**Kick-off: walking toy robot puppy**

We are to develop a small robot puppy for children from three years up. The buyer is a toy importer who supplies a large retail chain. The chain reviews its range every year, so next year's colours must come from the same tools, without paint or printing.

What it does:
- It walks forward and backward on tables and smooth floors, at 20 mm/s or more.
- It answers claps with moves, repeats what the child says, and lights its eyes.
- The child can pose its ears.
- The child chooses between talk-back, off and clap control with one hand while the puppy stands. No button or knob may show.

Limits:
- Volume: 200,000 a year.
- Size: at most 120 mm long, 80 mm wide and 140 mm high, in any pose.
- Mass: at most 165 g with cells.
- Supply: two AAA cells (IEC LR03, each at most 10.5 mm across and 44.5 mm long), 3 V in series. One set must give two hours of walking.
- The cells may be reached only with a tool, and the fastener must stay with the toy or its cover.

Handling by children, with nothing coming off or breaking:
- a pull of 90 N on an ear, the tail or the nose, and along a leg;
- a level push of 25 N on a paw, from any side;
- a push of 50 N on the head;
- legs turned by hand while the toy is off.

It must pass EN 71-1 and EN 62115. Use is indoors and dry.

We have our own presses, toolroom and assembly lines. Our regular suppliers do die casting, printing, circuit boards, sewing, springs, turned parts, pressings, packaging and small motors.

The designer's answer:

**What the child does to it**

Walking is the small load. At the 165 g limit the puppy weighs 1.6 N. If the paws skid with a friction of 0.8, they drag with 1.3 N. The child is the large load: 90 N pulls, 25 N on a paw, 50 N on the head. So I size the drive for walking and the structure for hands.

**One motor, four legs**

Nobody asks for steering, so one motor can drive all four legs. A plain pivot at each hip would only swing the paws to and fro at one height, and the forward and return strokes would largely cancel. I therefore put each front leg on a crank pin with 1.5 mm throw. A guide pin 5.5 mm lower slides in an upright slot. The paw then runs round an oval: it lifts the chest while it pushes, and rises on its return. Reversing the motor reverses the walk.

The rear legs swing on a 2 mm axle. An eccentric opposite each crank pin drives them through a link, so diagonal legs move together. The swings are asin(1.5/5.5) = 16° each way in front and asin(2/6.4) = 18° behind.

A paw moves about 12 mm per radian of crank, so skidding paws ask 1.3 N × 12 mm = 16 mN m. I choose an 030 can motor of 3 V, which gives 0.35 mN m at 5,800 rpm and 1.5 mN m stalled. A spur train of 4:1 stages needs four of them to pass 64:1, and a child could turn it backward into the motor. A single-start worm on a 20-tooth wheel, followed by 8 teeth on 32, gives 80:1 in two meshes and holds the pose without power. With 40% efficiency the crank gets 11 mN m at 72 rpm, and 48 mN m stalled. A skid is above the continuous figure but well inside the stall.

Because the worm holds, a forced leg would break teeth. The crank gear therefore drives through a toothed clutch with 35° flanks, pressed by a coil spring. With about 11 N as the teeth ride out and a friction of 0.3, it slips at 11 N × 2.95 mm × tan 52° = 41 mN m. Friction varies, so I design the train for 80 mN m, which is 10 N at the gear's teeth.

**The push that the clutch cannot feel**

When the cranks stand at dead centre, a push on a paw makes no torque and the linkage bears it alone. At a rear paw, 25 N × 40 mm / 6.4 mm puts 156 N on the link. An acetal link 4.4 mm wide would have to be 3 mm thick just to reach its buckling load there, and the eccentric is only 1.2 mm wide. A flat steel link of 1 mm buckles at 460 N, so it is a stamping, zinc-plated.

In front, 25 N × 43 mm / 5.5 mm puts about 200 N on the crank pin and 220 N on the guide. The 4 mm acetal pin, with its screw hole, sees 200 N × 1.45 mm / 6.1 mm³ = 48 MPa. The ABS guide sees 220 N / (4 × 1.8 mm) = 31 MPa. Acetal yields at about 65 MPa and ABS at about 40 MPa, so neither has much to spare, and the guide's bending is still to be worked out. The crank's 5 mm journal fails on paper: beside the eccentric, where the steel shaft ends too soon to help, it sees 200 N × 4.9 mm / 11.3 mm³ = 87 MPa. The crank must become a zinc die casting or get a thicker journal, with a larger eccentric so that the link still slides on over it.

**The head is the switch**

A slide switch under the belly means picking the puppy up, and it shows. I let the head nod instead, through three places 10° apart. A pivot on a stalk in the hollow neck carries it. A fork 11.5 mm from the axis moves a slide switch by 11.5 × sin 10° = 2 mm, exactly one position. Two acetal fingers click over ridges in the skull; I estimate 0.14 N m to move the head.

A 50 N push at the nod axis bends the stalk at its foot with 50 N × 31 mm over 150 mm³, about 10 MPa.

Eyes, microphone, speaker and switch are all in the head, so the board goes there too. In the body it would need a dozen leads through a moving neck. In the head it needs four: two from the cells and two to the motor. They run through clips on the gearbox and up the stalk, with a loop that takes up the nod. The stalk's duct is 5.3 × 4.1 mm, which passes the two small plugs one after the other, the motor's first.

The cells lie side by side in the belly, low down, with motor and gearbox above them. A resettable fuse sits directly on the plus contact, ahead of every lead.

**What a child can grip**

Ears and tail are soft TPE. The tail is drawn through its hole from inside up to a flange; 90 N over 27 × 4 mm of rubber is 0.8 MPa. Without a hard core the flange might fold through the hole, so a pin is pressed in from inside once the tail is through. Its 10.5 mm head backs the flange and can't follow it through the hole, which is 9.6 mm at its widest. A rib in the belly backs the head. It is the same pin as in the ears, so it needs no mould of its own, only a side core in the tail's.

Each ear turns on an 8.3 mm peg held by friction in the head's seam. Soft rubber alone could fold through the hole, so a hard pin fills the peg, and its 10.5 mm head backs the flange. The nose is screwed from inside, with 90 N / (π × 2 × 3.7 mm) = 4 MPa in the thread.

Each leg is two ABS halves with three pegs and a rib that runs through the knee. It sits on a keyed hub with a screw. The leg is the same fore and aft, so one pair of halves serves all four corners. A TPE pad trapped in each paw stands 0.6 mm out of the front soles and 1.5 mm out of the rear ones, for grip.

**Moulds that open straight**

At 200,000 a year every plastic piece is injection moulded. Shells, gearbox and legs are ABS. Cranks, levers, worm and gear are acetal, and the worm wheel is PA6, so that worm and wheel are unlike plastics. Each colour is its own piece, coloured through.

Hip openings, ear holes and the neck's slot all lie across a parting, so the shells need no slides there. Most ribs get 0.7° of draft, and most edges where core and cavity shut on each other lean 4° or more. Shafts are headed from wire and contacts are stamped. Motor, switch, speaker, microphone, lamps, fuse and screws are bought.

**Putting it together and opening it again**

The gearbox is built first as a closed unit, with cranks, links and levers already on it, and drops between fences in the belly. The pivot, lying in the head's rear shell, is screwed to the neck. The two plugs go up the stalk as the back is lowered, and three screws close the body. Then the plugs go in, the ears are laid in the seam, and four screws close the head. The legs come last, then cells and door.

For service the body's three screws, two of them under the battery door, free the back, and the loop in the head gives the leads enough length to lift it. The door's screw has a plain 1.4 mm neck in a 1.6 mm hole, so its 2 mm thread cannot fall out.

**Check against the brief**

The model that follows doesn't yet have the lighter switch, the weaker detent, the stronger crank and the board's circuit called for below. All four hold up its release to the toolroom.

- Size: met. About 107 mm long with the head up and a rear paw back, and 70 mm wide. It is 120 mm high, or about 127 mm with an ear turned over the crown.
- Mass: I estimate 130 to 150 g with cells; to be weighed.
- Speed: I estimate about 30 mm/s; to be tested on the slipperiest table, forward and backward.
- Two hours of walking: 1 Ah / 0.2 A is 5 h on paper; to be tested with weak cells.
- Cells: met. The bay is 49 mm long and 21.9 mm wide. Two of the thickest cells take 21.0 mm, and the longest leaves 3.7 mm between the contacts for its spring.
- Tool and captive fastener: met.
- Three settings, no visible button: met. One hand while it stands: missed when the head goes down. The detent asks 0.14 N m, but the weight, which I estimate to lie 15 mm behind the front paws' contact with the table, holds the puppy with only about 1.4 N × 15 mm = 0.02 N m, so a press on the nose tips it and the other hand must steady the body. A small slide switch of about 2 N takes 2 N × 11.5 mm = 0.02 N m by itself, so a light sliding contact on the board must replace it, and the detent's fingers must be weakened until the head nods with at most half of what tips the puppy. Their thickness has to be worked out, and a trial must show that the head, held less firmly, still stays where it is put.
- Claps, speech and lit eyes: missed so far. Lamps, speaker, microphone and their sockets are in place, but the board's controller is not drawn yet. Its circuit, with the motor's bridge and the 3.3 V supply, has to be worked out and fitted on the 26 × 30 mm board. Hearing over the motor's noise is to be tested.
- Posable ears: they turn, but that they stay put isn't shown. They hold by rubber friction alone, which will wear. A wear trial must show whether the peg's 0.3 mm squeeze is enough or has to grow.
- Colours without paint: met.
- 90 N pulls: the nose's screw has ample margin on paper, with 4 MPa where ABS bears about 20 MPa in shear; the neck behind it, ears, legs and tail are to be tested.
- 25 N on a paw: missed on paper in front, until the crank's journal is strengthened. Crank pin and guide are the next weak spots. Then to be tested at dead centre, and from the side, for which the hip's bending has to be worked out first.
- 50 N on the head: the stalk has margin even when pushed at the crown, where 50 N × 62 mm / 150 mm³ makes 21 MPa, half of ABS's yield; the whole neck is to be tested.
- Legs turned by hand: to be tested. The clutch's slip torque depends on friction, and at its low end it lies below the motor's stall, so a blocked puppy may click until the controller, once drawn, ends the move.
- EN 71-1 and EN 62115: to be tested.
- 200,000 a year: the processes suit it, but 27 screws make for a long assembly line. I accept them because the toy can be opened and repaired.

design.py (build123d, millimetres) builds the pieces and their assembly, and ends with product, the parts list, where each made piece names the folder of its shop programs. Its other words: bodies: what moves as one, the first standing still; joins: how the copies of a body hold; joints: a tree, each at 0 in the pose drawn; stops: copies that meet at the end of a range; loops: pins that close a linkage; couples: gears, screws, belts and cables; followers: pushed along until they touch; rolls: how it runs on the floor; cables: drawn only; order: each copy with the way it comes from, and how far; show: about six seconds of the product at work; along: threaded on before the wire is fixed; pushed: stays until it is moved on; limbs: a latch, tab or flap that bends as part of its piece; yearly: how many are made in a year; spec: the ratings, loads, sizes and flows of such a product; turn: leaves its place by turning; drives: what moves each axis; balances: it walks, flies, swims or balances. Part 1 of 3:

FILE: design.py
"""A walking toy puppy. x forward, y to its left, z up."""

import math
from functools import cache

from build123d import *


# ------------------------------------------------------------------ sizes: all mouldings
DRAFT, DEEP_DRAFT, SHUT_DRAFT = 0.7, 1.1, 4  # the last on the edges of windows, where core and cavity shut on each other
CORNER_R = 0.6  # inside, where thin walls meet
LIP, LIP_PLAY, REVEAL = 1.2, 0.05, 0.2  # lap joint of the shells, and the seam that shows
SCREW_D, SCREW_HEAD_D, SCREW_HEAD_H = 2, 3.8, 1.66  # pan-head tapping screw
WASHER_D, WASHER_T, WASHER_HEAD_D, WASHER_HEAD_H, PIN_SCREW_L = 5, 0.45, 3.4, 1.3, 4  # washer-head tapping screw
PILOT_D, CLEAR_D, BOSS_D, WELL_D, TOWER_D, SEAT_T = 1.6, 2.2, 4.2, 4.2, 6.4, 1.2
PRESS, KNURLED, SQUEEZE, RUN, LEAD_IN = 0.08, 0.04, 0.3, 0.2, 0.3  # interference of plastic on plastic, under a knurl, and of soft pieces; running play

# ------------------------------------------------------------------ sizes: head (origin on the nod axis, x forward from the seam)
HEAD_X, HEAD_Z, HEAD_TILT, NOD = 25.7, 89.8, 6, 20
HEAD_WALL, HEAD_LIP = 1.7, 0.72
SKULL_R, SKULL_HALF_W, SKULL_BACK, SKULL_FRONT, PEAR = 30, 26.5, 30.3, 26.9, 0.13
FACE_FORMS = [  # centre x and z, half sizes, blend
    (10.4, -14.8, (20.3, 18.5, 14.1), 6),  # jaw
    (28.1, -8.2, (7.4, 10.8, 8), 8),  # muzzle
    (10.1, 10.1, (15.5, 18, 16.3), 6),  # brow
]
EYE_AT, EYE_OUT, EYE_UP, EYE_R, SOCKET_R = (17.6, 16.8, 2.3), 37, 9, 10.2, 18
EYE_SAG, EYE_DEEP, LENS_T, MASK_T, DIFFUSER_T = 2.2, 3.2, 1, 1, 1
LENS_TAB_W, LENS_TAB_R, LENS_TAB_T, EYE_PLAY, EYE_SEAT_W = 4, 11.2, 1.05, 0.3, 6
LENS_TAB_TURN, LEDGE_R = 97, (10.4, 12)  # from the gaze; a ledge in the face fits between the tabs on that side only, and so clocks the eye
IRIS_R, PUPIL_R, PUPIL_OFF, GLINT_D, GLINT_OFF, GAZE = 8.2, 7.2, 1.9, 2.7, 6, 30  # the windows that the light comes through
MOUTH_Z, MOUTH_SAG, MOUTH_HALF_W, MOUTH_DEEP, MOUTH_SOFT = -13.9, 2.2, 12, 0.7, 0.9
NOSE_Z, NOSE_SEAT, NOSE_BOSS_END = -8, 33, 28.8
NOSE_OUTLINE = [(0, 3.2), (3.6, 2.9), (5.6, 1.3), (4.1, -1.4), (0, -3.5)]  # one half
NOSE_ROWS = [(NOSE_SEAT, 1), (34.2, 0.98), (35.2, 0.9), (35.9, 0.68), (36.3, 0.38), (36.4, 0.15)]  # x, scale
HEAD_SCREWS = [(side * y, z) for y, z in ((13.2, 18.2), (19, -16.2)) for side in (1, -1)]
SLOT_REAR, SLOT_FRONT = -16, 6.5  # the stalk's slot narrows from the seam to these ends
HEAD_SPLIT, RECESS_D, RECESS_FLOOR = -2, 4.6, -6.8  # where the bosses meet; the recesses end behind the ears' flanges
EAR_ROWS = [  # z, half length, inner face, rim, crown
    (-14.3, 5.7, 32, 32.4, 32.9), (-14, 9, 31.2, 32.1, 33.7), (-13.1, 11, 30.7, 31.8, 34.3), (-11.5, 12.1, 30.4, 31.6, 34.7),
    (-8.4, 12.6, 30.2, 31.4, 34.9), (-3.3, 12.6, 29.9, 31.1, 34.9), (1.8, 12.3, 29.4, 30.6, 34.6), (6.8, 11.9, 28.6, 29.8, 33.9),
    (10.8, 11.3, 27.6, 28.9, 33), (14.3, 10.5, 26, 27.8, 31.9), (17.3, 9.3, 24, 26.5, 30.5), (19.8, 7.4, 22.8, 25.3, 28.8),
    (21.4, 5.2, 22.6, 24.5, 27), (22.2, 2.9, 23, 24.1, 25.6), (22.4, 1.2, 23.5, 24, 24.5),
]
EAR_X, EAR_UP, EAR_SET = -1.6, 32, 6  # the peg lies in the seam and points out and up
EAR_ROOT_ROWS = [(26.6, 6.8, 4.8), (27.2, 7.9, 5.6), (28.6, 8.6, 5.9), (30.2, 8.5, 5.4), (31.8, 7, 4.2)]  # along the peg, half sizes
EAR_PEG_D, EAR_FLANGE_D, EAR_FLANGE, EAR_FLANGE_T, EAR_FLANGE_DISH = 8, 12.2, 23.4, 3.5, 0.4
EAR_PIN_D, EAR_PIN_HEAD_D, EAR_PIN_HEAD_T, EAR_CORE_END = 3, 10.5, 1.2, 30.5
CARRIER_X, CARRIER_T, CARRIER_RIB_H, CARRIER_SCREWS = 6.4, 1.2, 5, [(13, 17), (NOSE_Z, NOSE_BOSS_END)]  # z, and x of the boss
LAMP_Y, LAMP_Z, LAMP_D = 18.2, 2, 3
TRUNNION_D, CHEEK_Y, CHEEK_T, SADDLE_Y, SADDLE_T, SADDLE_H = 5, 9, 1.7, 14.4, 1.3, 11
SPEAKER_X, SPEAKER_D, SPEAKER_H, SPEAKER_RIM, SPEAKER_RIM_H = -25, 23, 4.5, 1.6, 0.6
SPEAKER_TRAY, SPEAKER_FLOOR, SPEAKER_CUP, SPEAKER_VENT = 2.3, 17.4, 11, 1.8
GRILLE_D, GRILLE_RINGS = 2, [(0, 1), (3.8, 6), (7.4, 12)]
MIC_X, MIC_Z, MIC_D, MIC_H, MIC_PORT_D, SLEEVE_D, SLEEVE_LIP = -16.2, 19.6, 6, 2.7, 1.2, 8, 1
BOARD_X, BOARD_Z, BOARD_W, BOARD_H, BOARD_T, BOARD_R, RETAINER_T, RETAINER_H = -18.2, -1.5, 26, 30, 1, 2.5, 1.2, 2.8
BOARD_SCREWS = [(10.3, 10.7), (-10.3, -10.7)]
SWITCH_Y, SWITCH_HOLE_D, SWITCH_PEG_HOLE_D, CROPPED = 3, 0.9, 1.5, 1  # its pins are cropped so far behind the board, 1.3 short of the speaker
FORK_R, FORK_W, FORK_NOSE_R, FORK_HALF_GAP, FORK_FLARE, FORK_ROOT = 11.5, 3, 0.75, 2.15, 4.5, 9.2  # the fork leaves the last 0.4 to the switch's own click
ZH, PICOBLADE = (1.5, 3.5, 4.5, 0.7), (1.25, 3.2, 4.2, 0.5)  # sockets of JST ZH and Molex PicoBlade: pitch, width, height, hole in the board
SOCKET_END, PLUG_PROUD, PLUG_FLANGE_T = 1.5, 1.3, 1  # a plug's flange is as long and as wide as its socket
SOCKETS = {  # series, ways, y, z; the cells' plug fits no other socket
    "Neck": (PICOBLADE, 2, -4, 8.6), "Motor": (ZH, 2, -0.2, 10.2), "Eye": (ZH, 4, -9.4, 9.1), "Speaker": (ZH, 2, 9.5, -9.5), "Microphone": (ZH, 2, 4.4, 10.2),
}
DETENT_R, DETENT_T, DETENT_ROOT_R, DETENT_TIP_R, DETENT_NOSE_R = 15, 1.5, 3, 1.35, 1.2  # two fingers click the head into its three settings, with 0.14 N m
RIDGE_FLANK, DETENT_PRELOAD = 35, 0.25  # each nose is drawn so far into the notch that it presses on

# ------------------------------------------------------------------ sizes: body
SEAM_Z, BODY_WALL, BODY_LIP, BACK_WALL = 37, 2, 1, 1.5
BODY_REAR, BODY_FRONT, FLANK_Y = -38.4, 34, 18.6
BODY_ROWS = [(-24, 20, 21.9, 61), (-1, 18.3, 24.1, 58.4), (22, 20.4, 22.6, 57.6)]  # x, half width, belly, back: haunch, waist, shoulder
BODY_FULL = (4.8, 2.8, 3)  # how square it is along x, y and z
CHEST_AT, CHEST = (23.5, 46), (10, 13, 9.6)
NECK_X, NECK_R, NECK_CUP, NECK_CUP_R, NECK_WALL, CUP_WALL = 20.5, 10.1, (26.6, 89.3), 30.4, 1.3, 2.1
NECK_SEAM_X, NECK_SEAM_W = 26.5, 0.4  # a fine upright seam on each side of the neck
STALK_X, STALK_L, STALK_W, STALK_FOOT, STALK_TOP, STALK_WALL, STALK_DRAFT = 23, 7.6, 11, 57, 86.8, 1.1, 1.8  # sizes at the top
CUP_PAD, CUP_PAD_Z = 3.4, 57.6  # the cup is thicker where the stalk's foot bends it, down to just above the gearbox
STALK_SCREW_Y, DUCT_Y, DUCT_L, DUCT_W = 2.3, -2.25, 5.3, 4.1  # the duct passes the motor's JST ZH plug, and then the cells' PicoBlade plug beside two leads
COLLAR_TILT, COLLAR_WALL = 13, 1.4
COLLAR_FOOT, COLLAR_FOOT_R = (18.5, 55.2), 13.7
COLLAR_TOP, COLLAR_TOP_R = (20.4, 59.8), 11.6
TAIL_ROWS = [  # x, z, lean, half sizes
    (-31.4, 58.6, 35, 4.7, 3.8), (-34.3, 62.5, 33, 4.8, 3.8), (-37.1, 67, 25, 4.7, 3.6), (-39, 72, 13, 4.3, 3.3), (-39.7, 77, 2, 3.7, 2.9),
    (-39.5, 81, -4, 2.9, 2.3), (-39.3, 83.8, -5, 2, 1.7), (-39.1, 85.3, -5, 1.3, 1.1), (-39, 86, -5, 0.5, 0.4),
]
RUMP_FOOT = (-26.2, 51.5, 9.8, 9.6)  # the tail's socket where it leaves the back: x, z, half sizes
TAIL_NECK, TAIL_TAPER, TAIL_FLANGE_D, TAIL_FLANGE_T = 4.6, 0.2, 13, 4  # it is drawn through from inside, up to its flange
TAIL_RIB_X, TAIL_RIB_T = (-30.3, -24.8), 2  # stands in the belly, clear of the gearbox's gates, and clamps the flange by its pin's head
DOOR_Z, DOOR_FRONT, DOOR_WALL, DOOR_PLAY = 29, 24.3, 1.3, 0.15
DECK_T, DOOR_SEAT_T = 1.2, 1.4
DOOR_SCREW_X, DOOR_TAB_Y, DOOR_TAB_W, DOOR_TAB_Z, DOOR_TAB_L = -31.8, 6.1, 4, 25.9, 1.5
CAPTIVE_L, CAPTIVE_NECK_D, CAPTIVE_NECK_L, CAPTIVE_HOLE_D = 10, 1.4, 5.8, 1.6  # the thread leaves the belly before it meets the door, so the screw stays in the door
BODY_SCREWS = [(28.5, 0), (-30.6, 9.4), (-30.6, -9.4)]
CELL_D, CELL_L, CELL_Y, CELL_Z = 10.3, 44.3, 5.45, 31  # AAA, IEC LR03
BAY_REAR, BAY_FRONT, BAY_HALF_W, BAY_WALL, BAY_ROOF, BAY_TOP, BAY_SKIRT = -27.3, 21.7, 10.95, 1.05, 36.4, 37.4, 27.2  # for two AAA cells
CONTACT_T, CONTACT_W, CONTACT_LOW, CONTACT_PLAY, CONTACT_LIP = 0.4, 8, 27.4, 0.1, 0.45  # the beads stand less proud than a cell's pip of 0.8
TAG_W, TAG_L, TAG_BEND, TAG_BEND_R, TAG_HOLE_D = 2.4, 3, 50, 0.4, 1
CELL_SPRING_D, CELL_SPRING_WIRE, CELL_SPRING_FREE = 4.5, 0.45, 7  # its end coil bears on the minus flat of IEC LR03, 4.3 across at least
FUSE_AT, FUSE_D, FUSE_T, FUSE_WIRE, FUSE_LEG = (-32.2, -4.6, 35), 6.6, 2.6, 0.5, (-1.2, 0, 6.5)  # behind the plus contact; the tip of its free leg

# ------------------------------------------------------------------ sizes: legs (origin on the hip axis in the parting plane, y outward)
FRONT_X, REAR_X, REAR_Z, LEG_Y, LEG_WALL = 19, -21.5, 39.8, 22.3, 1.3
THIGH = (-4.4, 8.9, 12.1, 7.2, 4.6)  # centre, half length, half height, outer and inner half width
SHIN = (-23, 7.7, 9.4, 7, 6.4)
KNEE = (-15.1, 4.75, 2.5, 4.1, 2.7)  # the blend between them
THIGH_FLAT, KNEE_R, KNEE_SOLID = 3.3, 8, 4.2
PAW_TOP, PAW_RIM, PAW_R, PAW_OUT, PAW_IN, SOLE, PAW_EDGE = -19.3, -36.5, 12.6, 10.4, 9.8, 2.4, 1.3
PAW_SCREW_Z, PAW_BOSS_D, PAW_RECESS_D, PAD_L, PAD_W = -32.7, 4.4, 4.5, 19, 3.6
FRONT_TREAD, REAR_TREAD = (26, -1.5, -39.5), (24, 0, -40.4)  # radius, and x and z of the lowest point
LEG_PEGS, PEG_D, PEG_L = [(5.4, -6.8, 2.9), (-5.4, -6.8, 2.9), (0, -23.5, 5.4)], 2.6, 2.6  # x, z, and depth of the socket
SPINE_W, SPINE = 2.4, [(-4, 4.3), (-10, 4.3), (-13.6, 2.5), (-17.2, 2.5), (-20, 0)]  # z and height of the inner half's rib, which lies in the outer half
HIP_D, HIP_IN, HIP_BOSS_D, KEY, KEY_R, KEY_END, HIP_SEAT = 8.4, 18.9, 9.6, (4.6, 6), 0.6, 21.7, 22.9
OPENING_X, OPENING_L, OPENING_TOP, OPENING_R = 18.8, 15.2, 44.9, 6.5  # in the flank, where the front hip circles
ORBIT_X, ORBIT_LOW, ORBIT_R = 17.3, 32.3, 5.6  # its lower half
GUIDE_Y, GUIDE_HALF_L, GUIDE_TOP, GUIDE_PIN_D = (8.9, 10.7), (5, 10), 45.3, 4
LAND_Y, LAND_W = 14.95, 2.4  # round the opening, inside: it bears the lever's plate
SHOULDER_WALL, SHOULDER_L = 1.2, 11  # the wall is thinner over the crank pin's screw

# ------------------------------------------------------------------ sizes: drive (widths count outward from the middle plane)
MOTOR_X, MOTOR_Z, MOTOR_D, MOTOR_FLATS, MOTOR_L, MOTOR_CAP = 5.2, 45.3, 15.5, 12, 18.6, 3  # 030 can motor, its flats upright
MOTOR_BOSS_D, MOTOR_BOSS_H, MOTOR_SHAFT_D, MOTOR_SHAFT_L, MOTOR_TAB_Y, MOTOR_TAB_L = 4.8, 1.2, 1.5, 8.2, 3.5, 2.5
WORM_M, WORM_R, WORM_X, WORM_L, WHEEL_TEETH, WHEEL_W = 0.4, 2.3, 7.1, 6.3, 20, 2.4
SPUR_M, PINION_TEETH, GEAR_TEETH, SHIFT, BACKLASH, CENTRES = 0.5, 8, 32, 0.3, 0.12, 9.93  # the centres are close by part of the bearings' play
GEAR_Y, GEAR_W, WHEEL_SHAFT_D, WHEEL_SHAFT_Y, SHAFT_CHAMFER = 3.3, 2, 1.5, (-5, 7), 0.25
CRANK_Z, THROW, CRANK_AT, SHAFT_AF, SHAFT_L, AXLE_D, AXLE_L, AXLE_BOSS = 47.7, 1.5, 16, 2.5, 16.2, 2, 30, 8.4  # CRANK_AT: the right pin stands so many degrees below straight back
CLUTCH_R, CLUTCH_Y, CLUTCH_SEAT = 4, -1.6, -0.3  # where the gear's cup meets the hub, and where the spring stands in it
CLUTCH_TEETH, CLUTCH_TOOTH_R, CLUTCH_TOOTH_H, CLUTCH_FLANK = 6, (2.1, 3.8), 0.5, 35
CLUTCH_SPRING_D, CLUTCH_SPRING_WIRE, CLUTCH_SPRING_FREE = 4.4, 0.55, 5.3  # 8 N seated and 11 N lifted: the clutch slips between 40 and 80 mN m
CASE_IN, CASE_WALL, CRADLE_WALL, LID_BOSS, CASE_SCREWS = 6.05, 1.05, 1.25, 5, [(8.5, 39.7), (-16.8, 51.3)]
THRUST_D, RELIEF_R, RELIEF_DEEP = 2.8, 3.5, 0.7  # the wheel runs on a boss in the lid, and its gate in a relief round that
LUG_X, LUG_W, FENCE_L, FENCE_OUT, FENCE_TOP = -5, 3, 7, 9.1, 41.8  # a lug each side of the gearbox drops between two fences in the belly
JOURNAL_D, ECCENTRIC, ECCENTRIC_D, WEB_OFF, WEB_D, PIN_D = 5, 2, 9.1, 0.95, 5.5, 4
CRANK_STEPS = (3.6, 7.45, 8.65, 10.9, 13.8)  # journal, eccentric, web, pin
LINK_L, LINK_W, LINK_T, LINK_Y, LINK_RIM, LINK_FLARE, LINK_FILLET = 40.7, 4.4, 1, 7.5, 1.3, 30, 3
FRONT_LEVER, FRONT_SET, FRONT_HUB, LEVER_EYE_R = 5.5, 15, (-1.7, -3.9), 3.4  # from the guide pin: up to the crank pin, the leg's forward set, and the hip
FRONT_STEPS = (11, 12.3, 13.7, 14.7)  # inner faces of eye and plate, then their outer faces
LEVER_PLATE = [(3.8, 2.7), (-3.8, 2.7), (-11.6, -5), (-8.2, -9.3), (5.3, -9.3), (7, -4.4)]
REAR_LEVER, REAR_ARM_R, REAR_FLANGE_D = 6.4, (2.15, 2.9), 11.2
REAR_STEPS = (7.35, 8.6, 13.3, 16)  # pin, arm, flange
WIRE_D, LOOM_Y, LOOM_Z, LOOM_PITCH = 0.7, -4.7, 54.5, 0.8  # 30 AWG
CLIPS_X, CLIP_W, CLIP_JAW, CLIP_DEEP = (-8, 14.5), 2, 1, 3  # on the gearbox's lid; they keep the leads off the links

# ------------------------------------------------------------------ sizes: mode switch
SLIDE_SWITCH_L = 10.6  # body length along the travel
SLIDE_SWITCH_W = 4.4  # body width
SLIDE_SWITCH_H = 4.5  # body height, along the lever
SLIDE_SWITCH_TURN = 0  # 0: lever up from the board, 90: lever level with the board
SLIDE_SWITCH_MID = 2.25  # height of the body's middle above the board
SLIDE_SWITCH_LEVER = 3  # how far the lever stands out
SLIDE_SWITCH_LEVER_X = 2  # lever size along the travel
SLIDE_SWITCH_LEVER_Y = 1.5  # lever size across
SLIDE_SWITCH_TRAVEL = 2  # travel from one position to the next
SLIDE_SWITCH_WAYS = 3  # positions
SLIDE_SWITCH_PINS = [[-3, 0], [-1, 0], [1, 0], [3, 0]]  # pins' places on the board, x and y
SLIDE_SWITCH_PEGS = [-5.1, 5.1]  # x of the frame's solder legs, if it has them
SLIDE_SWITCH_PIN = 0.6  # pin width

WHEEL_Z = MOTOR_Z + WORM_R + WORM_M * WHEEL_TEETH / 2
WHEEL_X = FRONT_X - math.sqrt(CENTRES**2 - (WHEEL_Z - CRANK_Z) ** 2)
CASE_OUT, MOTOR_REAR = CASE_IN + CRADLE_WALL, MOTOR_X - MOTOR_L
RATIO = WHEEL_TEETH * GEAR_TEETH / PINION_TEETH
EYE_BALL_R = (EYE_R**2 + EYE_SAG**2) / (2 * EYE_SAG)
BRIDGE_W = 2 * CELL_Y + CONTACT_W
CELL_SPRING_L = BAY_FRONT - BAY_REAR - 2 * CONTACT_T - CELL_L
CLUTCH_SPRING_L = CRANK_STEPS[0] - CLUTCH_SEAT
LINK_EYES = [(0, ECCENTRIC_D + RUN), (-LINK_L, PIN_D + RUN)]  # x, bore
FAR = 60  # past any piece
ABOVE_BACK, BELOW_BELLY, BEHIND_SKULL, BEFORE_CHEEK, BESIDE_PAW, IN_FLANK = 66, 20, -28, 24, 12, 14  # bosses and ribs run on through the skin to here
BASE = Align.CENTER, Align.CENTER, Align.MIN
CUT, KEEP = Mode.SUBTRACT, Mode.INTERSECT
FORE, AFT, LEFT, RIGHT, UP, DOWN = (1, 0, 0), (-1, 0, 0), (0, 1, 0), (0, -1, 0), (0, 0, 1), (0, 0, -1)
SIDES = (-1, 1)  # right, left


# ------------------------------------------------------------------ plain features
def sin(degrees):
    return math.sin(math.radians(degrees))


def cos(degrees):
    return math.cos(math.radians(degrees))


def tan(degrees):
    return math.tan(math.radians(degrees))


def rod(a, b, d):
    way = Vector(b) - Vector(a)
    return Solid.make_cylinder(d / 2, way.length, Plane(a, z_dir=way))


def post(tip, root, d, draft=DRAFT):
    """A drafted boss or core, d across at its tip."""
    way = Vector(root) - Vector(tip)
    return Solid.make_cone(d / 2, d / 2 + way.length * tan(draft), way.length, Plane(tip, z_dir=way))


def bore(mouth, end, d, draft=0):
    """A hole with a lead-in at its mouth."""
    way = Vector(end) - Vector(mouth)
    outline = [(0, 0, -0.1), (d / 2 + LEAD_IN + 0.1, 0, -0.1), (d / 2, 0, LEAD_IN), (d / 2 - way.length * tan(draft), 0, way.length), (0, 0, way.length)]
    return Plane(mouth, z_dir=way).location * Solid.revolve(Face(Wire.make_polygon(outline)), 360, Axis.Z)


def lead_in(mouth, way, d):
    """The chamfer alone, for a hole that is cut another way."""
    return post(Vector(mouth) + Vector(way) * (LEAD_IN + 0.2), Vector(mouth) - Vector(way) * 0.1, d - 0.4, 45)


def pilot(mouth, end):
    """For a tapping screw."""
    return bore(mouth, end, PILOT_D, 0.55)


def block(xs, ys, zs):
    xs, ys, zs = sorted(xs), sorted(ys), sorted(zs)
    return Solid.make_box(xs[1] - xs[0], ys[1] - ys[0], zs[1] - zs[0], Plane((xs[0], ys[0], zs[0])))


def rib(along, xs, ys, zs, draft=DRAFT):
    """A drafted block. Along that axis it runs from its tip, where the other sizes hold, to its root."""
    spans, k = [xs, ys, zs], "xyz".index(along)
    ends = []
    for level in spans[k]:
        grow = abs(level - spans[k][0]) * tan(draft)
        (a, b), (c, d) = ((min(s) - grow, max(s) + grow) for i, s in enumerate(spans) if i != k)
        ends.append(Wire.make_polygon([(*p[:k], level, *p[k:]) for p in ((a, c), (b, c), (b, d), (a, d))]))
    return Solid.make_loft(ends, ruled=True)


def eased(solid, size):
    """An upright rib with a lead-in round its top."""
    return solid.chamfer(size, None, solid.edges().group_by(Axis.Z)[-1])


def inside_corners(part, axis, level):
    """The edges where walls rise from a floor at that level."""
    return part.edges().filter_by_position(axis, level - 0.01, level + 0.01).filter_by(lambda e: e.is_interior)


def tapered_arm(length, root_r, tip_r):
    """Round at both ends; it runs from the origin along x."""
    s = (root_r - tip_r) / length
    c = math.sqrt(1 - s * s)
    with BuildSketch() as arm:
        with BuildLine():
            ThreePointArc((root_r * s, root_r * c), (-root_r, 0), (root_r * s, -root_r * c))
            ThreePointArc((length + tip_r * s, -tip_r * c), (length + tip_r, 0), (length + tip_r * s, tip_r * c))
            for way in SIDES:
                Line((root_r * s, way * root_r * c), (length + tip_r * s, way * tip_r * c))
        make_face()
    return arm.sketch


def leaning(x, z, angle):
    """A plane through a point of the middle section, tipped forward by the angle."""
    return Plane((x, 0, z), x_dir=(cos(angle), 0, -sin(angle)), z_dir=(sin(angle), 0, cos(angle)))


def loop(points):
    return Wire([Edge.make_spline(points, periodic=True, parameters=list(range(len(points) + 1)))])


def oval(plane, a, b):
    return loop([plane.from_local_coords((a * cos(k * 22.5), b * sin(k * 22.5), 0)) for k in range(16)])


def smooth(rows, steps=3):
    """More rows, on a fair curve through the given ones."""
    padded = [[2 * a - b for a, b in zip(*rows[:2])], *rows, [2 * b - a for a, b in zip(*rows[-2:])]]
    curve = lambda a, b, c, d, t: b + t / 2 * (c - a + t * (2 * a - 5 * b + 4 * c - d + t * (3 * b - 3 * c + d - a)))
    return [[curve(*column, k / steps) for column in zip(*padded[i : i + 4])] for i in range(len(rows) - 1) for k in range(steps)] + [rows[-1]]


# ------------------------------------------------------------------ the sculpted skin
def ease(t):
    t = min(max(t, 0), 1)
    return t * t * (3 - 2 * t)


def blend(a, b, reach):
    """Two forms run together with a soft fillet."""
    return min(a, b) - (max(reach - abs(a - b), 0) / reach) ** 3 * reach / 6


def egg(x, y, z, half):
    """How far a point lies outside an ellipsoid."""
    a, b, c = half
    k = math.hypot(x / a, y / b, z / c)
    return k * (k - 1) / math.hypot(x / a**2, y / b**2, z / c**2)


EYE_WAY = cos(EYE_OUT) * cos(EYE_UP), sin(EYE_OUT) * cos(EYE_UP), sin(EYE_UP)


def skull_form(x, y, z, deep=SKULL_BACK):
    return egg(x, y / (1 - PEAR * z / SKULL_R), z, (deep, SKULL_HALF_W, SKULL_R))


def face_form(x, y, z):
    """Skull, jaw, muzzle and brow, with a flat socket for each eye."""
    x, y = max(x, 0), abs(y)
    skull = full = skull_form(x, y, z, SKULL_FRONT)
    for at_x, at_z, half, reach in FACE_FORMS:
        full = blend(full, egg(x - at_x, y, z - at_z, half), reach)
    full = skull + (full - skull) * ease(x / 14)
    off = [p - e for p, e in zip((x, y, z), EYE_AT)]
    proud = sum(p * n for p, n in zip(off, EYE_WAY))
    across = math.sqrt(max(sum(p * p for p in off) - proud**2, 0))
    return full + (proud - full) * ease((SOCKET_R - across) / (SOCKET_R - EYE_R + 1.2)) * ease((x - 6) / 7)


def smile(x, y, z):
    """Depth of the mouth's groove."""
    t = abs(y) / MOUTH_HALF_W
    line = MOUTH_Z - MOUTH_SAG * math.sin(2.35 * t) ** 2
    return MOUTH_DEEP * math.exp(-(((z - line) / MOUTH_SOFT) ** 2)) * ease((1.15 - t) / 0.3) * ease((x - 18) / 5)


def body_form(x, y, z):
    """Haunch, waist, shoulder and chest, flattened at the hips, leaning in from the seam."""
    a, b = BODY_ROWS[:2] if x < BODY_ROWS[1][0] else BODY_ROWS[1:]
    wide, low, high = (p + (q - p) * ease((x - a[0]) / (b[0] - a[0])) for p, q in zip(a[1:], b[1:]))
    up = z - SEAM_Z
    lean = abs(up) * tan(1)
    parts = (abs(2 * x - BODY_REAR - BODY_FRONT) + 2 * lean) / (BODY_FRONT - BODY_REAR), abs(y) * (wide + lean) / wide**2, up / ((high if up > 0 else low) - SEAM_Z)
    trunk = (sum(p**n for p, n in zip(parts, BODY_FULL)) ** (1 / 4) - 1) * wide
    trunk = blend(trunk, egg(x - CHEST_AT[0], y, z - CHEST_AT[1], CHEST), 1.5)
    return -blend(-trunk, FLANK_Y - abs(y) - lean, 1.2)


def belly_form(x, y, z):
    return body_form(x, y, min(z, SEAM_Z))


DOMES = {  # form, middle of the rim, half sizes in the rim's plane, pole, rings, points on a ring
    "face": (face_form, (-LIP, 0, NOSE_Z), (0, 0, -30), (0, 28, 0), (36, 0, 0), 48, 80),
    "skull": (skull_form, (-REVEAL, 0, 0), (0, 0, -30), (0, 26, 0), (-30, 0, 0), 14, 24),
    "back": (body_form, (0, 0, SEAM_Z + REVEAL), (36, 0, 0), (0, 20, 0), (NECK_X, 0, 21), 24, 56),
    "belly": (belly_form, (0, 0, SEAM_Z + LIP), (-36, 0, 0), (0, 20, 0), (-21, 0, -15), 26, 56),
}


@cache
def skin_points(name):
    """Rings of points on a half shell, from its rim to its pole, each with its outward normal."""
    form, middle, u, v, pole, rings, count = DOMES[name]
    grid = []
    for i in range(rings):
        t = 1 - i / (rings - 1)
        polar = 1.6 + 88.4 * (t * (0.55 + 0.45 * t * t) if name == "face" else t)
        ring = []
        for k in range(count):
            turn = 360 * k / count
            way = [(a * cos(turn) + b * sin(turn)) * sin(polar) + c * cos(polar) for a, b, c in zip(u, v, pole)]
            near, far = 0.5, 1.8
            for _ in range(20):
                reach = (near + far) / 2
                point = [m + w * reach for m, w in zip(middle, way)]
                near, far = (reach, far) if form(*point) < 0 else (near, reach)
            slope = [form(*(p + 0.8 * (j == n) for j, p in enumerate(point))) - form(*(p - 0.8 * (j == n) for j, p in enumerate(point))) for n in range(3)]
            ring.append((Vector(point), Vector(slope).normalized()))
        grid.append(ring)
    return grid


def skin_ring(name, index, depth):
    """One ring, so deep under the skin; the first and the last are flat."""
    points = [p - n * (depth or smile(*p) * (name == "face")) for p, n in skin_points(name)[index]]
    if index in (0, len(skin_points(name)) - 1):
        square = Vector(DOMES[name][2]).cross(Vector(DOMES[name][3])).normalized()
        level = Vector(DOMES[name][1]).dot(square) if index == 0 else sum(p.dot(square) for p in points) / len(points)
        points = [p + square * (level - p.dot(square)) for p in points]
    return loop(points)


@cache
def dome(name, depth=0):
    """A half shell's outer body, or the body that lies so deep under its skin."""
    return Solid.make_loft([skin_ring(name, i, depth) for i in range(len(skin_points(name)))])


def rim_plug(name, depth, way):
    """The rim's outline at that depth, drawn out straight: one side of a lap joint."""
    return Solid.extrude(Face(skin_ring(name, 0, depth)), way)


# ------------------------------------------------------------------ head
RIDGE_HALF = DETENT_R * sin(NOD / 4)
DETENT_Y = SADDLE_Y - DETENT_R * tan(DRAFT) - DETENT_NOSE_R / cos(RIDGE_FLANK) + DETENT_PRELOAD  # the finger's outer face


def eye_plane(side):
    """On the rim of an eye, looking out; x is level."""
    return Plane((EYE_AT[0], side * EYE_AT[1], EYE_AT[2]), x_dir=(-side * sin(EYE_OUT), cos(EYE_OUT), 0), z_dir=(EYE_WAY[0], side * EYE_WAY[1], EYE_WAY[2]))


def eye_frame(side):
    """The same, with x turned to the gaze."""
    return eye_plane(side).location * Rot(0, 0, 90 + side * (90 - GAZE))


def eye_ledge(side):
    """Runs round the nose's side of an eye, from one of its tabs to the other"""
    with BuildSketch(Plane.XY.offset(0.15 - EYE_DEEP)) as arc:
        Circle(LEDGE_R[1])
        Circle(LEDGE_R[0], mode=CUT)
        for way in SIDES:
            Rectangle(FAR, LENS_TAB_W + RUN, rotation=way * LENS_TAB_TURN, align=(Align.MIN, Align.CENTER), mode=CUT)
    return Solid.extrude((eye_frame(side) * arc.sketch.faces().sort_by(Axis.X)[-1]), (6, 0, 0))


def eye_seats(side):
    """Two flats behind an eye's rim: the carrier clamps the lens's tabs against them"""
    flats = eye_frame(side) * Pos(0, 0, LENS_TAB_T) * lens_legs(EYE_R - LENS_T, LEDGE_R[1], EYE_SEAT_W)
    return [Solid.extrude(flat, (HEAD_WALL, 0, 0)) for flat in flats.faces()]


def ear_point(reach, side=1, x=EAR_X):
    return Vector(x, side * reach * cos(EAR_UP), reach * sin(EAR_UP))


def ear_notch(side):
    """Takes an ear's peg from the front."""
    mouth = Location(ear_point(0), (side * EAR_UP, 0, 0)) * block((0, 3), (side * 22, side * 29), (-EAR_PEG_D / 2, EAR_PEG_D / 2))
    return rod(ear_point(22, side), ear_point(29, side), EAR_PEG_D) + mouth


def nose_ring(x, size, grow=0):
    half = [(y * size, z * size) for y, z in NOSE_OUTLINE]
    return loop([Vector(x, y, NOSE_Z + z) + Vector(0, y, z).normalized() * grow for y, z in half + [(-y, z) for y, z in half[-2:0:-1]]])


def neck_slot(end):
    """The way that the stalk sweeps through one shell's floor, narrowing from the seam to its end, which stops the nod."""
    corners = []
    for way, angle, heights in ((1, HEAD_TILT, (STALK_FOOT, ABOVE_BACK)), (-1, HEAD_TILT - NOD, (ABOVE_BACK, STALK_FOOT))):
        for z in heights:
            x = STALK_X + way * (STALK_L / 2 + (STALK_TOP - z) * tan(STALK_DRAFT) + 0.02)
            corners.append(Vector(x - HEAD_X, -STALK_W, z - HEAD_Z).rotate(Axis.Y, -angle))
    half = STALK_W / 2 + (STALK_TOP - STALK_FOOT) * tan(STALK_DRAFT) + RUN
    lean = math.degrees(math.atan(abs(SLOT_REAR / end) * tan(SHUT_DRAFT)))  # both are equally wide at the seam
    return Solid.extrude(Face(Wire.make_polygon(corners)), (0, 2 * STALK_W, 0)) & rib("x", (end, -end / 2), (-half, half), (-FAR, 0), lean)


def face_room():
    with BuildPart() as room:
        add(dome("face", HEAD_WALL))
        add(block((NOSE_SEAT - 1.3, FAR), (-FAR, FAR), (-FAR, FAR)), mode=CUT)  # floor under the nose
        for y, z in HEAD_SCREWS:
            outward = Vector(0, y, z).normalized() * 1.7
            add(post((HEAD_SPLIT, y, z), (BEFORE_CHEEK, y, z), BOSS_D), mode=CUT)
            add(post(Vector(0.6, y, z) + outward, Vector(BEFORE_CHEEK, y, z) + outward, BOSS_D - 0.6), mode=CUT)  # ties the boss to the wall
        for (z, x), d in zip(CARRIER_SCREWS, (BOSS_D, TOWER_D + 0.4)):
            add(post((x, 0, z), (NOSE_SEAT, 0, z), d), mode=CUT)
        add([eye_ledge(side) for side in SIDES], mode=CUT)
        add([seat for side in SIDES for seat in eye_seats(side)], mode=CUT)
    return room.part


def make_face_shell():
    with BuildPart() as face:
        add(dome("face"))
        add(block((-2 * LIP, 0), (-FAR, FAR), (-FAR, FAR)) - rim_plug("face", HEAD_LIP + LIP_PLAY, (2 * LIP, 0, 0)), mode=CUT)
        add(face_room(), mode=CUT)
        for y, z in HEAD_SCREWS:
            add(post((HEAD_SPLIT, y, z), (-LIP + 0.2, y, z), BOSS_D))
        add([pilot((HEAD_SPLIT, y, z), (9, y, z)) for y, z in HEAD_SCREWS], mode=CUT)
        z, x = CARRIER_SCREWS[0]
        add(pilot((x, 0, z), (x + 6.5, 0, z)), mode=CUT)
        add(Solid.make_loft([nose_ring(NOSE_SEAT, 1, 0.08), nose_ring(NOSE_SEAT + 5, 1, 0.2)]), mode=CUT)
        add(bore((NOSE_BOSS_END, 0, NOSE_Z), (NOSE_SEAT + 1, 0, NOSE_Z), BOSS_D + 0.3), mode=CUT)
        for side in (1, -1):
            eye = eye_plane(side)
            add(rod(eye.origin - eye.z_dir * 4, eye.origin + eye.z_dir * 2, 2 * EYE_R + EYE_PLAY), mode=CUT)
            add(rod(ear_point(22, side), ear_point(29, side), EAR_PEG_D), mode=CUT)
        add(neck_slot(SLOT_FRONT), mode=CUT)
    return face.part


def detent_ridges(side):
    """Two ridges on a saddle, with a V between them for the middle setting; they rise from a ramp"""
    middle, high = DETENT_R * sin(NOD / 2 - HEAD_TILT), RIDGE_HALF * tan(RIDGE_FLANK)
    teeth = [(k * RIDGE_HALF, high * (k % 2)) for k in range(-2, 3)] + [(2 * RIDGE_HALF, -0.2), (-2 * RIDGE_HALF, -0.2)]
    ring = lambda x, sunk: Wire.make_polygon([(x, side * (SADDLE_Y + x * tan(DRAFT) - rise + sunk - 0.01), middle + off) for off, rise in teeth])
    return Solid.make_loft([ring(6 - DETENT_R, high + 0.05), ring(2 - DETENT_R, 0), ring(BEHIND_SKULL, 0)], ruled=True)


def make_rear_head_shell():
    with BuildPart() as room:
        add(dome("skull", HEAD_WALL))
        add([post((RECESS_FLOOR + SEAT_T, y, z), (BEHIND_SKULL, y, z), RECESS_D + 2.2, DEEP_DRAFT) for y, z in HEAD_SCREWS], mode=CUT)
        add([post((HEAD_SPLIT, y, z), (RECESS_FLOOR, y, z), BOSS_D) for y, z in HEAD_SCREWS], mode=CUT)
        add([post((BOARD_X - RETAINER_T, y, z), (BEHIND_SKULL, y, z), BOSS_D, DEEP_DRAFT) for y, z in BOARD_SCREWS], mode=CUT)
        add(post((SPEAKER_X + 2, 0, 0), (-FAR, 0, 0), SPEAKER_D + 2.6, DEEP_DRAFT) - rod((0, 0, 0), (SPEAKER_X, 0, 0), SPEAKER_D + 0.2) - post((-FAR / 2, 0, 0), (0, 0, 0), SPEAKER_D - 2 * SPEAKER_RIM - 0.2, DEEP_DRAFT), mode=CUT)
        mouth, seat, root = ((x, 0, MIC_Z) for x in (MIC_X + MIC_H + SLEEVE_LIP - 0.1, MIC_X, BEHIND_SKULL))  # the microphone's tube
        add(post(mouth, root, SLEEVE_D + 1.9, DEEP_DRAFT) - bore(mouth, seat, SLEEVE_D - SQUEEZE / 2, DEEP_DRAFT) - post(root, mouth, MIC_D - 0.3, DEEP_DRAFT), mode=CUT)
        for side in (1, -1):  # saddles for the trunnions, each with a web to the wall
            add(rib("x", (0, BEHIND_SKULL), (side * SADDLE_Y, side * (SADDLE_Y + SADDLE_T)), (-SADDLE_H / 2, SADDLE_H / 2)), mode=CUT)
            add(rib("x", (-4, BEHIND_SKULL), (side * (SADDLE_Y + 0.6), side * SKULL_HALF_W), (-0.5, 0.5)), mode=CUT)
            add(detent_ridges(side), mode=CUT)
    with BuildPart() as shell:
        add(dome("skull"))
        add(room.part, mode=CUT)
        add(rim_plug("skull", HEAD_LIP - LIP_PLAY, (REVEAL - LIP - 0.1, 0, 0)) - block((1, -2 * LIP), (-SADDLE_Y - 3, SADDLE_Y + 3), (-SADDLE_H / 2 - 2, SADDLE_H / 2 + 2)), mode=CUT)
        add([post((RECESS_FLOOR, y, z), (BEHIND_SKULL, y, z), RECESS_D, DEEP_DRAFT) for y, z in HEAD_SCREWS], mode=CUT)
        add([post((RECESS_FLOOR, y, z), (0, y, z), CLEAR_D) for y, z in HEAD_SCREWS], mode=CUT)
        add([pilot((BOARD_X - RETAINER_T, y, z), (BOARD_X - 6.1, y, z)) for y, z in BOARD_SCREWS], mode=CUT)
        add(rod((0, -SADDLE_Y - 2, 0), (0, SADDLE_Y + 2, 0), TRUNNION_D + RUN), mode=CUT)
        with BuildSketch(Plane.YZ.offset(SPEAKER_X)):
            for radius, count in GRILLE_RINGS:
                with PolarLocations(radius, count):
                    Circle(GRILLE_D / 2)
            with Locations((0, MIC_Z)):
                Circle(MIC_PORT_D / 2)
        extrude(amount=7, both=True, mode=CUT)
        for side in (1, -1):
            add(ear_notch(side), mode=CUT)
        add(neck_slot(SLOT_REAR), mode=CUT)
    return shell.part


def eye_ball(depth):
    """What lies so deep under the eye's dome, or deeper."""
    return Solid.make_sphere(EYE_BALL_R - depth, Plane((0, 0, EYE_SAG - EYE_BALL_R), x_dir=(0, 0, -1), z_dir=(1, 0, 0)))


def lens_legs(start, end, width=LENS_TAB_W):
    """Two legs on the lens's rim, between these radii, seen from the front."""
    with BuildSketch(Plane.XY.offset(-EYE_DEEP)) as legs:
        for way in SIDES:
            Rectangle(FAR / 2, width, rotation=way * LENS_TAB_TURN, align=(Align.MIN, Align.CENTER))
        Circle(end, mode=KEEP)
        Circle(start, mode=CUT)
    return legs.sketch


def eye_windows(play=0.0):
    with BuildSketch(Plane.XY.offset(-EYE_DEEP)) as windows:
        Circle(IRIS_R - play)
        with Locations((PUPIL_OFF, 0)):
            Circle(PUPIL_R + play, mode=CUT)
        fillet([v for v in windows.vertices() if abs(v.Y) > 1], 0.3 - play)
        with Locations((GLINT_OFF, 0)):
            Circle(GLINT_D / 2 - play)
    return windows.sketch


def make_eye_lens():
    with BuildPart() as lens:
        Cylinder(EYE_R, 2 * EYE_DEEP)
        add(eye_ball(LENS_T), mode=CUT)
        extrude(lens_legs(EYE_R - LENS_T, EYE_R), amount=EYE_DEEP)
        extrude(lens_legs(EYE_R - LENS_T, LENS_TAB_R), amount=LENS_TAB_T)
        add(eye_ball(0), mode=KEEP)
    return lens.part


def make_eye_mask():
    """Shuts the lamp's light off, but for a crescent and a glint."""
    with BuildPart() as mask:
        Cylinder(EYE_R, 2 * EYE_DEEP)
        add(eye_ball(LENS_T), mode=KEEP)
        add(eye_ball(LENS_T + MASK_T), mode=CUT)
        extrude(lens_legs(EYE_R - LENS_T - 0.05, FAR, LENS_TAB_W + 0.1), amount=2 * EYE_DEEP, mode=CUT)
        extrude(eye_windows(), amount=2 * EYE_DEEP, mode=CUT)
    return mask.part


def make_eye_diffuser():
    """Its pads fill the mask's windows. The lens's legs pinch it until the carrier clamps the eye."""
    with BuildPart() as diffuser:
        Cylinder(EYE_R, 2 * EYE_DEEP)
        add(eye_ball(LENS_T + MASK_T), mode=KEEP)
        extrude(eye_windows(0.05), amount=2 * EYE_DEEP)
        add(eye_ball(LENS_T + 0.05), mode=KEEP)
        add(rod((0, 0, -FAR), (0, 0, EYE_SAG), 2 * (EYE_R - 1.8)) & eye_ball(LENS_T + MASK_T + DIFFUSER_T), mode=CUT)
        extrude(lens_legs(EYE_R - LENS_T + PRESS / 2, FAR, LENS_TAB_W + 0.1), amount=2 * EYE_DEEP, mode=CUT)
    return diffuser.part


def lamp_tube(side, inset, start):
    """Runs forward from the carrier's plate to the back of an eye; inset gives the room inside it."""
    seat = eye_plane(side).offset(-EYE_DEEP)
    a, b = (EYE_R - 0.2) * cos(EYE_OUT) - inset, EYE_R - 0.3 - inset
    lean = tan(DRAFT) * (-1 if inset else 1)
    rings = [Wire.make_ellipse(b + (20 - x) * lean, a + (20 - x) * lean, Plane((x, seat.origin.Y, seat.origin.Z), x_dir=UP, z_dir=FORE)) for x in (start, 26)]
    return Solid.make_loft(rings).split(seat.offset(0.5 if inset else 0), Keep.BOTTOM)


def make_eye_carrier():
    """Clamps both eyes, holds their lamps, and carries the head on the trunnions"""
    front = CARRIER_X + CARRIER_T
    with BuildPart() as carrier:
        with BuildSketch(Plane.YZ.offset(CARRIER_X)):
            with Locations((0, (CARRIER_SCREWS[0][0] + NOSE_Z) / 2)):
                SlotCenterToCenter(CARRIER_SCREWS[0][0] - NOSE_Z, TOWER_D + 2, rotation=90)
            Rectangle(2 * (CHEEK_Y + CHEEK_T) + 0.6, SADDLE_H + 2)
        extrude(amount=CARRIER_T)
        for ys, zs in (((-0.5, 0.5), [z for z, _ in CARRIER_SCREWS]), ((-CHEEK_Y - 0.3, CHEEK_Y + 0.3), (EYE_AT[2] - 0.5, EYE_AT[2] + 0.5))):
            add(rib("x", (front + CARRIER_RIB_H, front), ys, zs))  # crossed ribs lead a push on the face to the cheeks
        for z, x in CARRIER_SCREWS:
            add(post((x, 0, z), (front, 0, z), TOWER_D))
            add([post((x - SEAT_T, 0, z), (0, 0, z), WELL_D), rod((0, 0, z), (FAR, 0, z), CLEAR_D)], mode=CUT)
        for side in (1, -1):
            add(lamp_tube(side, 0, CARRIER_X))
            add(lamp_tube(side, 1.1, front), mode=CUT)
            add(rib("x", (-2.2, CARRIER_X), (side * CHEEK_Y, side * (CHEEK_Y + CHEEK_T)), (-SADDLE_H / 2, SADDLE_H / 2)))
        for x in (CARRIER_X, front):  # the roots of cheeks, tubes, towers and ribs
            fillet(inside_corners(carrier.part, Axis.X, x), CORNER_R)
        add([bore((CARRIER_X, side * LAMP_Y, LAMP_Z), (front + 1, side * LAMP_Y, LAMP_Z), LAMP_D + 0.1) for side in SIDES], mode=CUT)
        with BuildSketch(Plane.XZ):
            with Locations((-5, 0)):
                SlotCenterToCenter(10, TRUNNION_D + RUN)
        extrude(amount=SADDLE_Y, both=True, mode=CUT)
    return carrier.part


def make_nose():
    with BuildPart() as nose:
        add(Solid.make_loft([nose_ring(*row) for row in smooth(NOSE_ROWS)]))
        add(post((NOSE_BOSS_END, 0, NOSE_Z), (NOSE_SEAT, 0, NOSE_Z), BOSS_D))
        add(pilot((NOSE_BOSS_END, 0, NOSE_Z), (NOSE_BOSS_END + 6, 0, NOSE_Z)), mode=CUT)
    return nose.part


def make_ear():
    """Origin in the head's middle, where the pegs' axes meet."""
    at = lambda reach: ear_point(reach, x=0)
    rings = []
    for z, half, inner, rim, crown in smooth(EAR_ROWS, 2):
        turns = [(cos(18 * k), sin(18 * k)) for k in range(20)]
        rings.append(loop([(half * c * (1 + 0.08 * s * s), rim + (crown - inner) / 2 * s + (crown + inner - 2 * rim) / 2 * s * s, z) for c, s in turns]))
    with BuildPart() as ear:
        add(Solid.make_loft(rings))
        add(Solid.make_loft([oval(Plane(at(reach), x_dir=(1, 0, 0), z_dir=at(1)), a, b) for reach, a, b in smooth(EAR_ROOT_ROWS, 4)]))
        add(rod(at(EAR_FLANGE), at(EAR_ROOT_ROWS[0][0]), EAR_PEG_D + SQUEEZE))  # tight in the seam, so that it stays where it is put
        add(post(at(EAR_FLANGE + EAR_FLANGE_DISH), at(EAR_FLANGE - EAR_FLANGE_T), EAR_PEG_D + 1, 76) & rod(at(EAR_FLANGE - EAR_FLANGE_T), at(FAR), EAR_FLANGE_D))  # its face is dished like the skull
        add(bore(at(EAR_FLANGE - EAR_FLANGE_T), at(EAR_CORE_END), EAR_PIN_D - SQUEEZE), mode=CUT)
    return ear.part


def make_ear_pin():
    """Fills the ear's peg and backs its flange, so that neither folds through the hole; the tail takes the same pin"""
    with BuildPart() as plug:
        add(post((0, 0, EAR_CORE_END - EAR_FLANGE + EAR_FLANGE_T - 0.5), (0, 0, 0), EAR_PIN_D - 0.1, 0.55))
        chamfer(plug.edges().group_by(Axis.Z)[-1], 0.5)
        add(rod((0, 0, 0), (0, 0, -EAR_PIN_HEAD_T), EAR_PIN_HEAD_D))
    return plug.part


def retainer_arms():
    with BuildSketch(Plane.YZ) as arms:
        SlotCenterPoint((0, 0), BOARD_SCREWS[0], 4.6)
    return arms.sketch.face()

def make_speaker_retainer():
    """Presses the speaker's rim on its seat, under the board's screws"""
    foot = SPEAKER_X + SPEAKER_RIM_H + 0.5
    with BuildPart() as retainer:
        add(post((foot, 0, 0), (BOARD_X, 0, 0), SPEAKER_D))
        add(block((foot + RETAINER_H, 0), (-FAR, FAR), (-FAR, FAR)) - Solid.extrude(retainer_arms(), (-FAR, 0, 0)), mode=CUT)
        add(Solid.extrude(retainer_arms(), (-RETAINER_T, 0, 0)).moved(Pos(BOARD_X, 0, 0)))
        add(post((foot, 0, 0), (0, 0, 0), SPEAKER_D - 2.6), mode=CUT)
        add([rod((0, y, z), (-FAR, y, z), CLEAR_D) for y, z in BOARD_SCREWS], mode=CUT)
    return retainer.part


def make_microphone_sleeve():
    with BuildPart() as sleeve:
        Cylinder(SLEEVE_D / 2, MIC_H + SLEEVE_LIP, align=BASE)
        Cylinder((MIC_D - SQUEEZE) / 2, MIC_H, align=BASE, mode=CUT)
        Cylinder(MIC_D / 2 - 0.7, FAR, mode=CUT)
    return sleeve.part


def socket_pins(series, ways):
    return [(k - (ways - 1) / 2) * series[0] for k in range(ways)]


def make_board():
    with BuildPart() as board:
        with BuildSketch():
            with Locations((0, BOARD_Z)):
                RectangleRounded(BOARD_W, BOARD_H, BOARD_R)
            with Locations(*BOARD_SCREWS):
                Circle(CLEAR_D / 2, mode=CUT)
            for places, d in (([v for v, _ in SLIDE_SWITCH_PINS], SWITCH_HOLE_D), (SLIDE_SWITCH_PEGS, SWITCH_PEG_HOLE_D)):
                with Locations(*[(SWITCH_Y, v) for v in places]):
                    Circle(d / 2, mode=CUT)
            for series, ways, u, v in SOCKETS.values():
                with Locations(*[(u, v + pin) for pin in socket_pins(series, ways)]):
                    Circle(series[3] / 2, mode=CUT)
        extrude(amount=BOARD_T)
    return board.part


def duct(x, low, high):
    """For the leads and their plugs, through the top of the stalk and the pivot"""
    way = rib("z", (x - DUCT_L / 2, x + DUCT_L / 2), (DUCT_Y - DUCT_W / 2, DUCT_Y + DUCT_W / 2), (low, high))
    return way.fillet(0.6, way.edges().filter_by(lambda e: abs(e.tangent_at(0).Z) > 0.9))


def make_neck_pivot():
    """Caps the stalk; carries the trunnions, the fork that works the switch, and the detent's fingers. Origin on the nod axis"""
    x, top, r = STALK_X - HEAD_X, STALK_TOP - HEAD_Z, TRUNNION_D / 2
    with BuildPart() as pivot:
        add(rib("z", (x - STALK_L / 2 - 1.3, x + STALK_L / 2 + 1.3), (-STALK_W / 2 - 1.3, STALK_W / 2 + 1.3), (top - 6, 0)))
        add(post((x, STALK_SCREW_Y, r), (x, STALK_SCREW_Y, 0), BOSS_D))
        add(rib("z", (x - DUCT_L / 2 - 1.6, r), (-STALK_W / 2 - 1.3, DUCT_Y + DUCT_W / 2 + 1.5), (r + 0.1, 0)))  # a rim makes good what the duct takes from the trunnions
        with BuildSketch(Plane.XZ):
            Circle(r)
        extrude(amount=SADDLE_Y + SADDLE_T + 0.3, both=True)
        chamfer(pivot.edges().filter_by(lambda e: abs(e.center().Y) > SADDLE_Y), LEAD_IN)
        add([rod((0, side * (CHEEK_Y - 1.1), 0), (0, side * (CHEEK_Y - RUN / 2), 0), TRUNNION_D + 2) for side in (1, -1)])
        for side in SIDES:
            with BuildSketch(Plane((0, side * DETENT_Y, 0), x_dir=AFT, z_dir=(0, -side, 0))):
                add(tapered_arm(DETENT_R, DETENT_ROOT_R, DETENT_TIP_R))
            extrude(amount=DETENT_T)
            with Locations((-DETENT_R, side * DETENT_Y, 0)):
                Sphere(DETENT_NOSE_R)
        with BuildSketch(Plane.XZ.offset(-SWITCH_Y).rotated((0, HEAD_TILT - NOD / 2, 0))):
            with Locations((-FORK_R, 0)):
                Rectangle(FORK_R - 6.6, 2 * (FORK_HALF_GAP + FORK_NOSE_R), align=(Align.MIN, Align.CENTER))
                Trapezoid(2 * (FORK_HALF_GAP - FORK_NOSE_R), FORK_R - FORK_ROOT, 90 - FORK_FLARE, rotation=-90, align=(Align.CENTER, Align.MIN), mode=CUT)
                with Locations((0, FORK_HALF_GAP), (0, -FORK_HALF_GAP)):
                    Circle(FORK_NOSE_R)
        extrude(amount=FORK_W / 2, both=True)
        add(rib("z", (x - STALK_L / 2 - 0.05, x + STALK_L / 2 + 0.05), (-STALK_W / 2 - 0.05, STALK_W / 2 + 0.05), (top, -FAR / 4), STALK_DRAFT), mode=CUT)
        add(pilot((x, STALK_SCREW_Y, top), (x, STALK_SCREW_Y, r + 0.2)), mode=CUT)
        add(duct(x, top - 0.1, 2 * r), mode=CUT)
    return pivot.part


# ------------------------------------------------------------------ body
def collar_cone(inset, below=0.0, above=0.0):
    """The collar's cone, so far in from its outside, and run on past its foot and top by shares of its height."""
    rings = []
    for t in (-below, 1 + above):
        x, z, r = (a + (b - a) * t for a, b in zip((*COLLAR_FOOT, COLLAR_FOOT_R), (*COLLAR_TOP, COLLAR_TOP_R)))
        rings.append(Wire.make_circle(r - inset, leaning(x, z, COLLAR_TILT)))
    return Solid.make_loft(rings, ruled=True)


def collar_seat(grow, sink=0.0):
    return Solid.extrude(Face(Wire.make_circle(COLLAR_FOOT_R + grow, leaning(*COLLAR_FOOT, COLLAR_TILT).offset(-sink))), (0, 0, 10))


def cup_ball(depth):
    return Solid.make_sphere(NECK_CUP_R + depth, Plane((NECK_CUP[0], 0, NECK_CUP[1]), x_dir=(0, 0, 1), z_dir=(0, 1, 0)))


def neck_body(depth):
    """The neck with its flared foot and its cup, or what lies so deep in it."""
    tube = post((NECK_X, 0, ABOVE_BACK), (NECK_X, 0, 51), 2 * (NECK_R - depth) - 0.15)
    return (tube + collar_cone(COLLAR_WALL + depth, 0.7, -0.1)) - cup_ball(depth * CUP_WALL / NECK_WALL)


def stalk_body(depth):
    """Its wall thickens toward the foot, where a push on the head bends it most."""
    return rib("z", (STALK_X - STALK_L / 2 + depth, STALK_X + STALK_L / 2 - depth), (depth - STALK_W / 2, STALK_W / 2 - depth), (STALK_TOP - min(2 * depth, SEAT_T), STALK_FOOT + 1.2 - 3 * depth), DRAFT if depth else STALK_DRAFT)


def tail_ring(x, z, lean, a, b):
    return oval(leaning(x, z, -lean), a, b)


def tail_root(depth):
    """Square to the tail, so deep under its socket's rim."""
    x, z, lean = TAIL_ROWS[0][:3]
    return leaning(x, z, -lean).offset(-depth)


def tail_neck(grow, beyond=0.0):
    """The part of the tail that lies in the back; it widens toward the flange."""
    a, b = TAIL_ROWS[0][3:]
    ends = [(depth, grow + TAIL_TAPER * depth / TAIL_NECK) for depth in (-beyond, TAIL_NECK + beyond)]
    return Solid.make_loft([oval(tail_root(depth), a + more, b + more) for depth, more in ends], ruled=True)


def hip_window(x, length, r, closed, open_end):
    """A notch through both flanks, rounded at its closed end; its sides lean out toward the seam"""
    start, half = closed + math.copysign(r, open_end - closed), length / 2 - r + 0.005
    wide = half + abs(open_end - start) * tan(SHUT_DRAFT)
    with BuildSketch(Plane.XZ) as notch:
        Polygon((x - half, start), (x + half, start), (x + wide, open_end), (x - wide, open_end), align=None)
        offset(amount=r)
    return [Solid.extrude(notch.sketch.face(), (0, side * 7, 0)).moved(Location((0, side * IN_FLANK, 0))) for side in SIDES]


def back_windows():
    r = (HIP_D + RUN) / 2
    return hip_window(OPENING_X, OPENING_L, OPENING_R, OPENING_TOP, BELOW_BELLY) + hip_window(REAR_X, 2 * r, r, REAR_Z + r, BELOW_BELLY)


def belly_windows():
    r = (HIP_D + RUN) / 2
    return hip_window(ORBIT_X, 2 * ORBIT_R, ORBIT_R, ORBIT_LOW, FAR) + hip_window(REAR_X, 2 * r, r, REAR_Z - r, FAR)


def hip_guide(side):
    """Its upright slot leads a front lever's guide pin; the crank's web turns in its flared mouth"""
    narrow, wide = GUIDE_HALF_L
    with BuildSketch(Plane.XZ) as outline:
        with Locations((FRONT_X, 0)):
            half = [(narrow, GUIDE_TOP), (wide, BAY_TOP + 1.6), (wide + 0.3, BELOW_BELLY)]
            Polygon(*half[::-1], *[(-x, z) for x, z in half], align=None)
        with Locations((FRONT_X, CRANK_Z)):
            SlotCenterToCenter(2 * (FRONT_LEVER + THROW + RUN), GUIDE_PIN_D + RUN, rotation=90, mode=CUT)
            Circle(WEB_OFF + WEB_D / 2 + RUN, mode=CUT)
    plate = rib("z", (0, FAR), [side * y for y in GUIDE_Y], (GUIDE_TOP, BELOW_BELLY), 0.55)
    return plate & Solid.extrude(outline.sketch.face(), (0, side * IN_FLANK, 0))


def hip_land(side):
    """With a lead-in along its top and round the opening"""
    half = ORBIT_R + LAND_W
    land = rib("z", (ORBIT_X - half, ORBIT_X + half), (side * LAND_Y, side * (LAND_Y + 1.7)), (SEAM_Z + LIP, DOOR_Z), 0.55)
    land = land.chamfer(0.6, None, [land.edges().group_by(Axis.Z)[-1].sort_by(Axis.Y)[0 if side > 0 else -1]])
    return land - lead_in((ORBIT_X, side * LAND_Y, ORBIT_LOW + ORBIT_R), (0, side, 0), 2 * ORBIT_R)
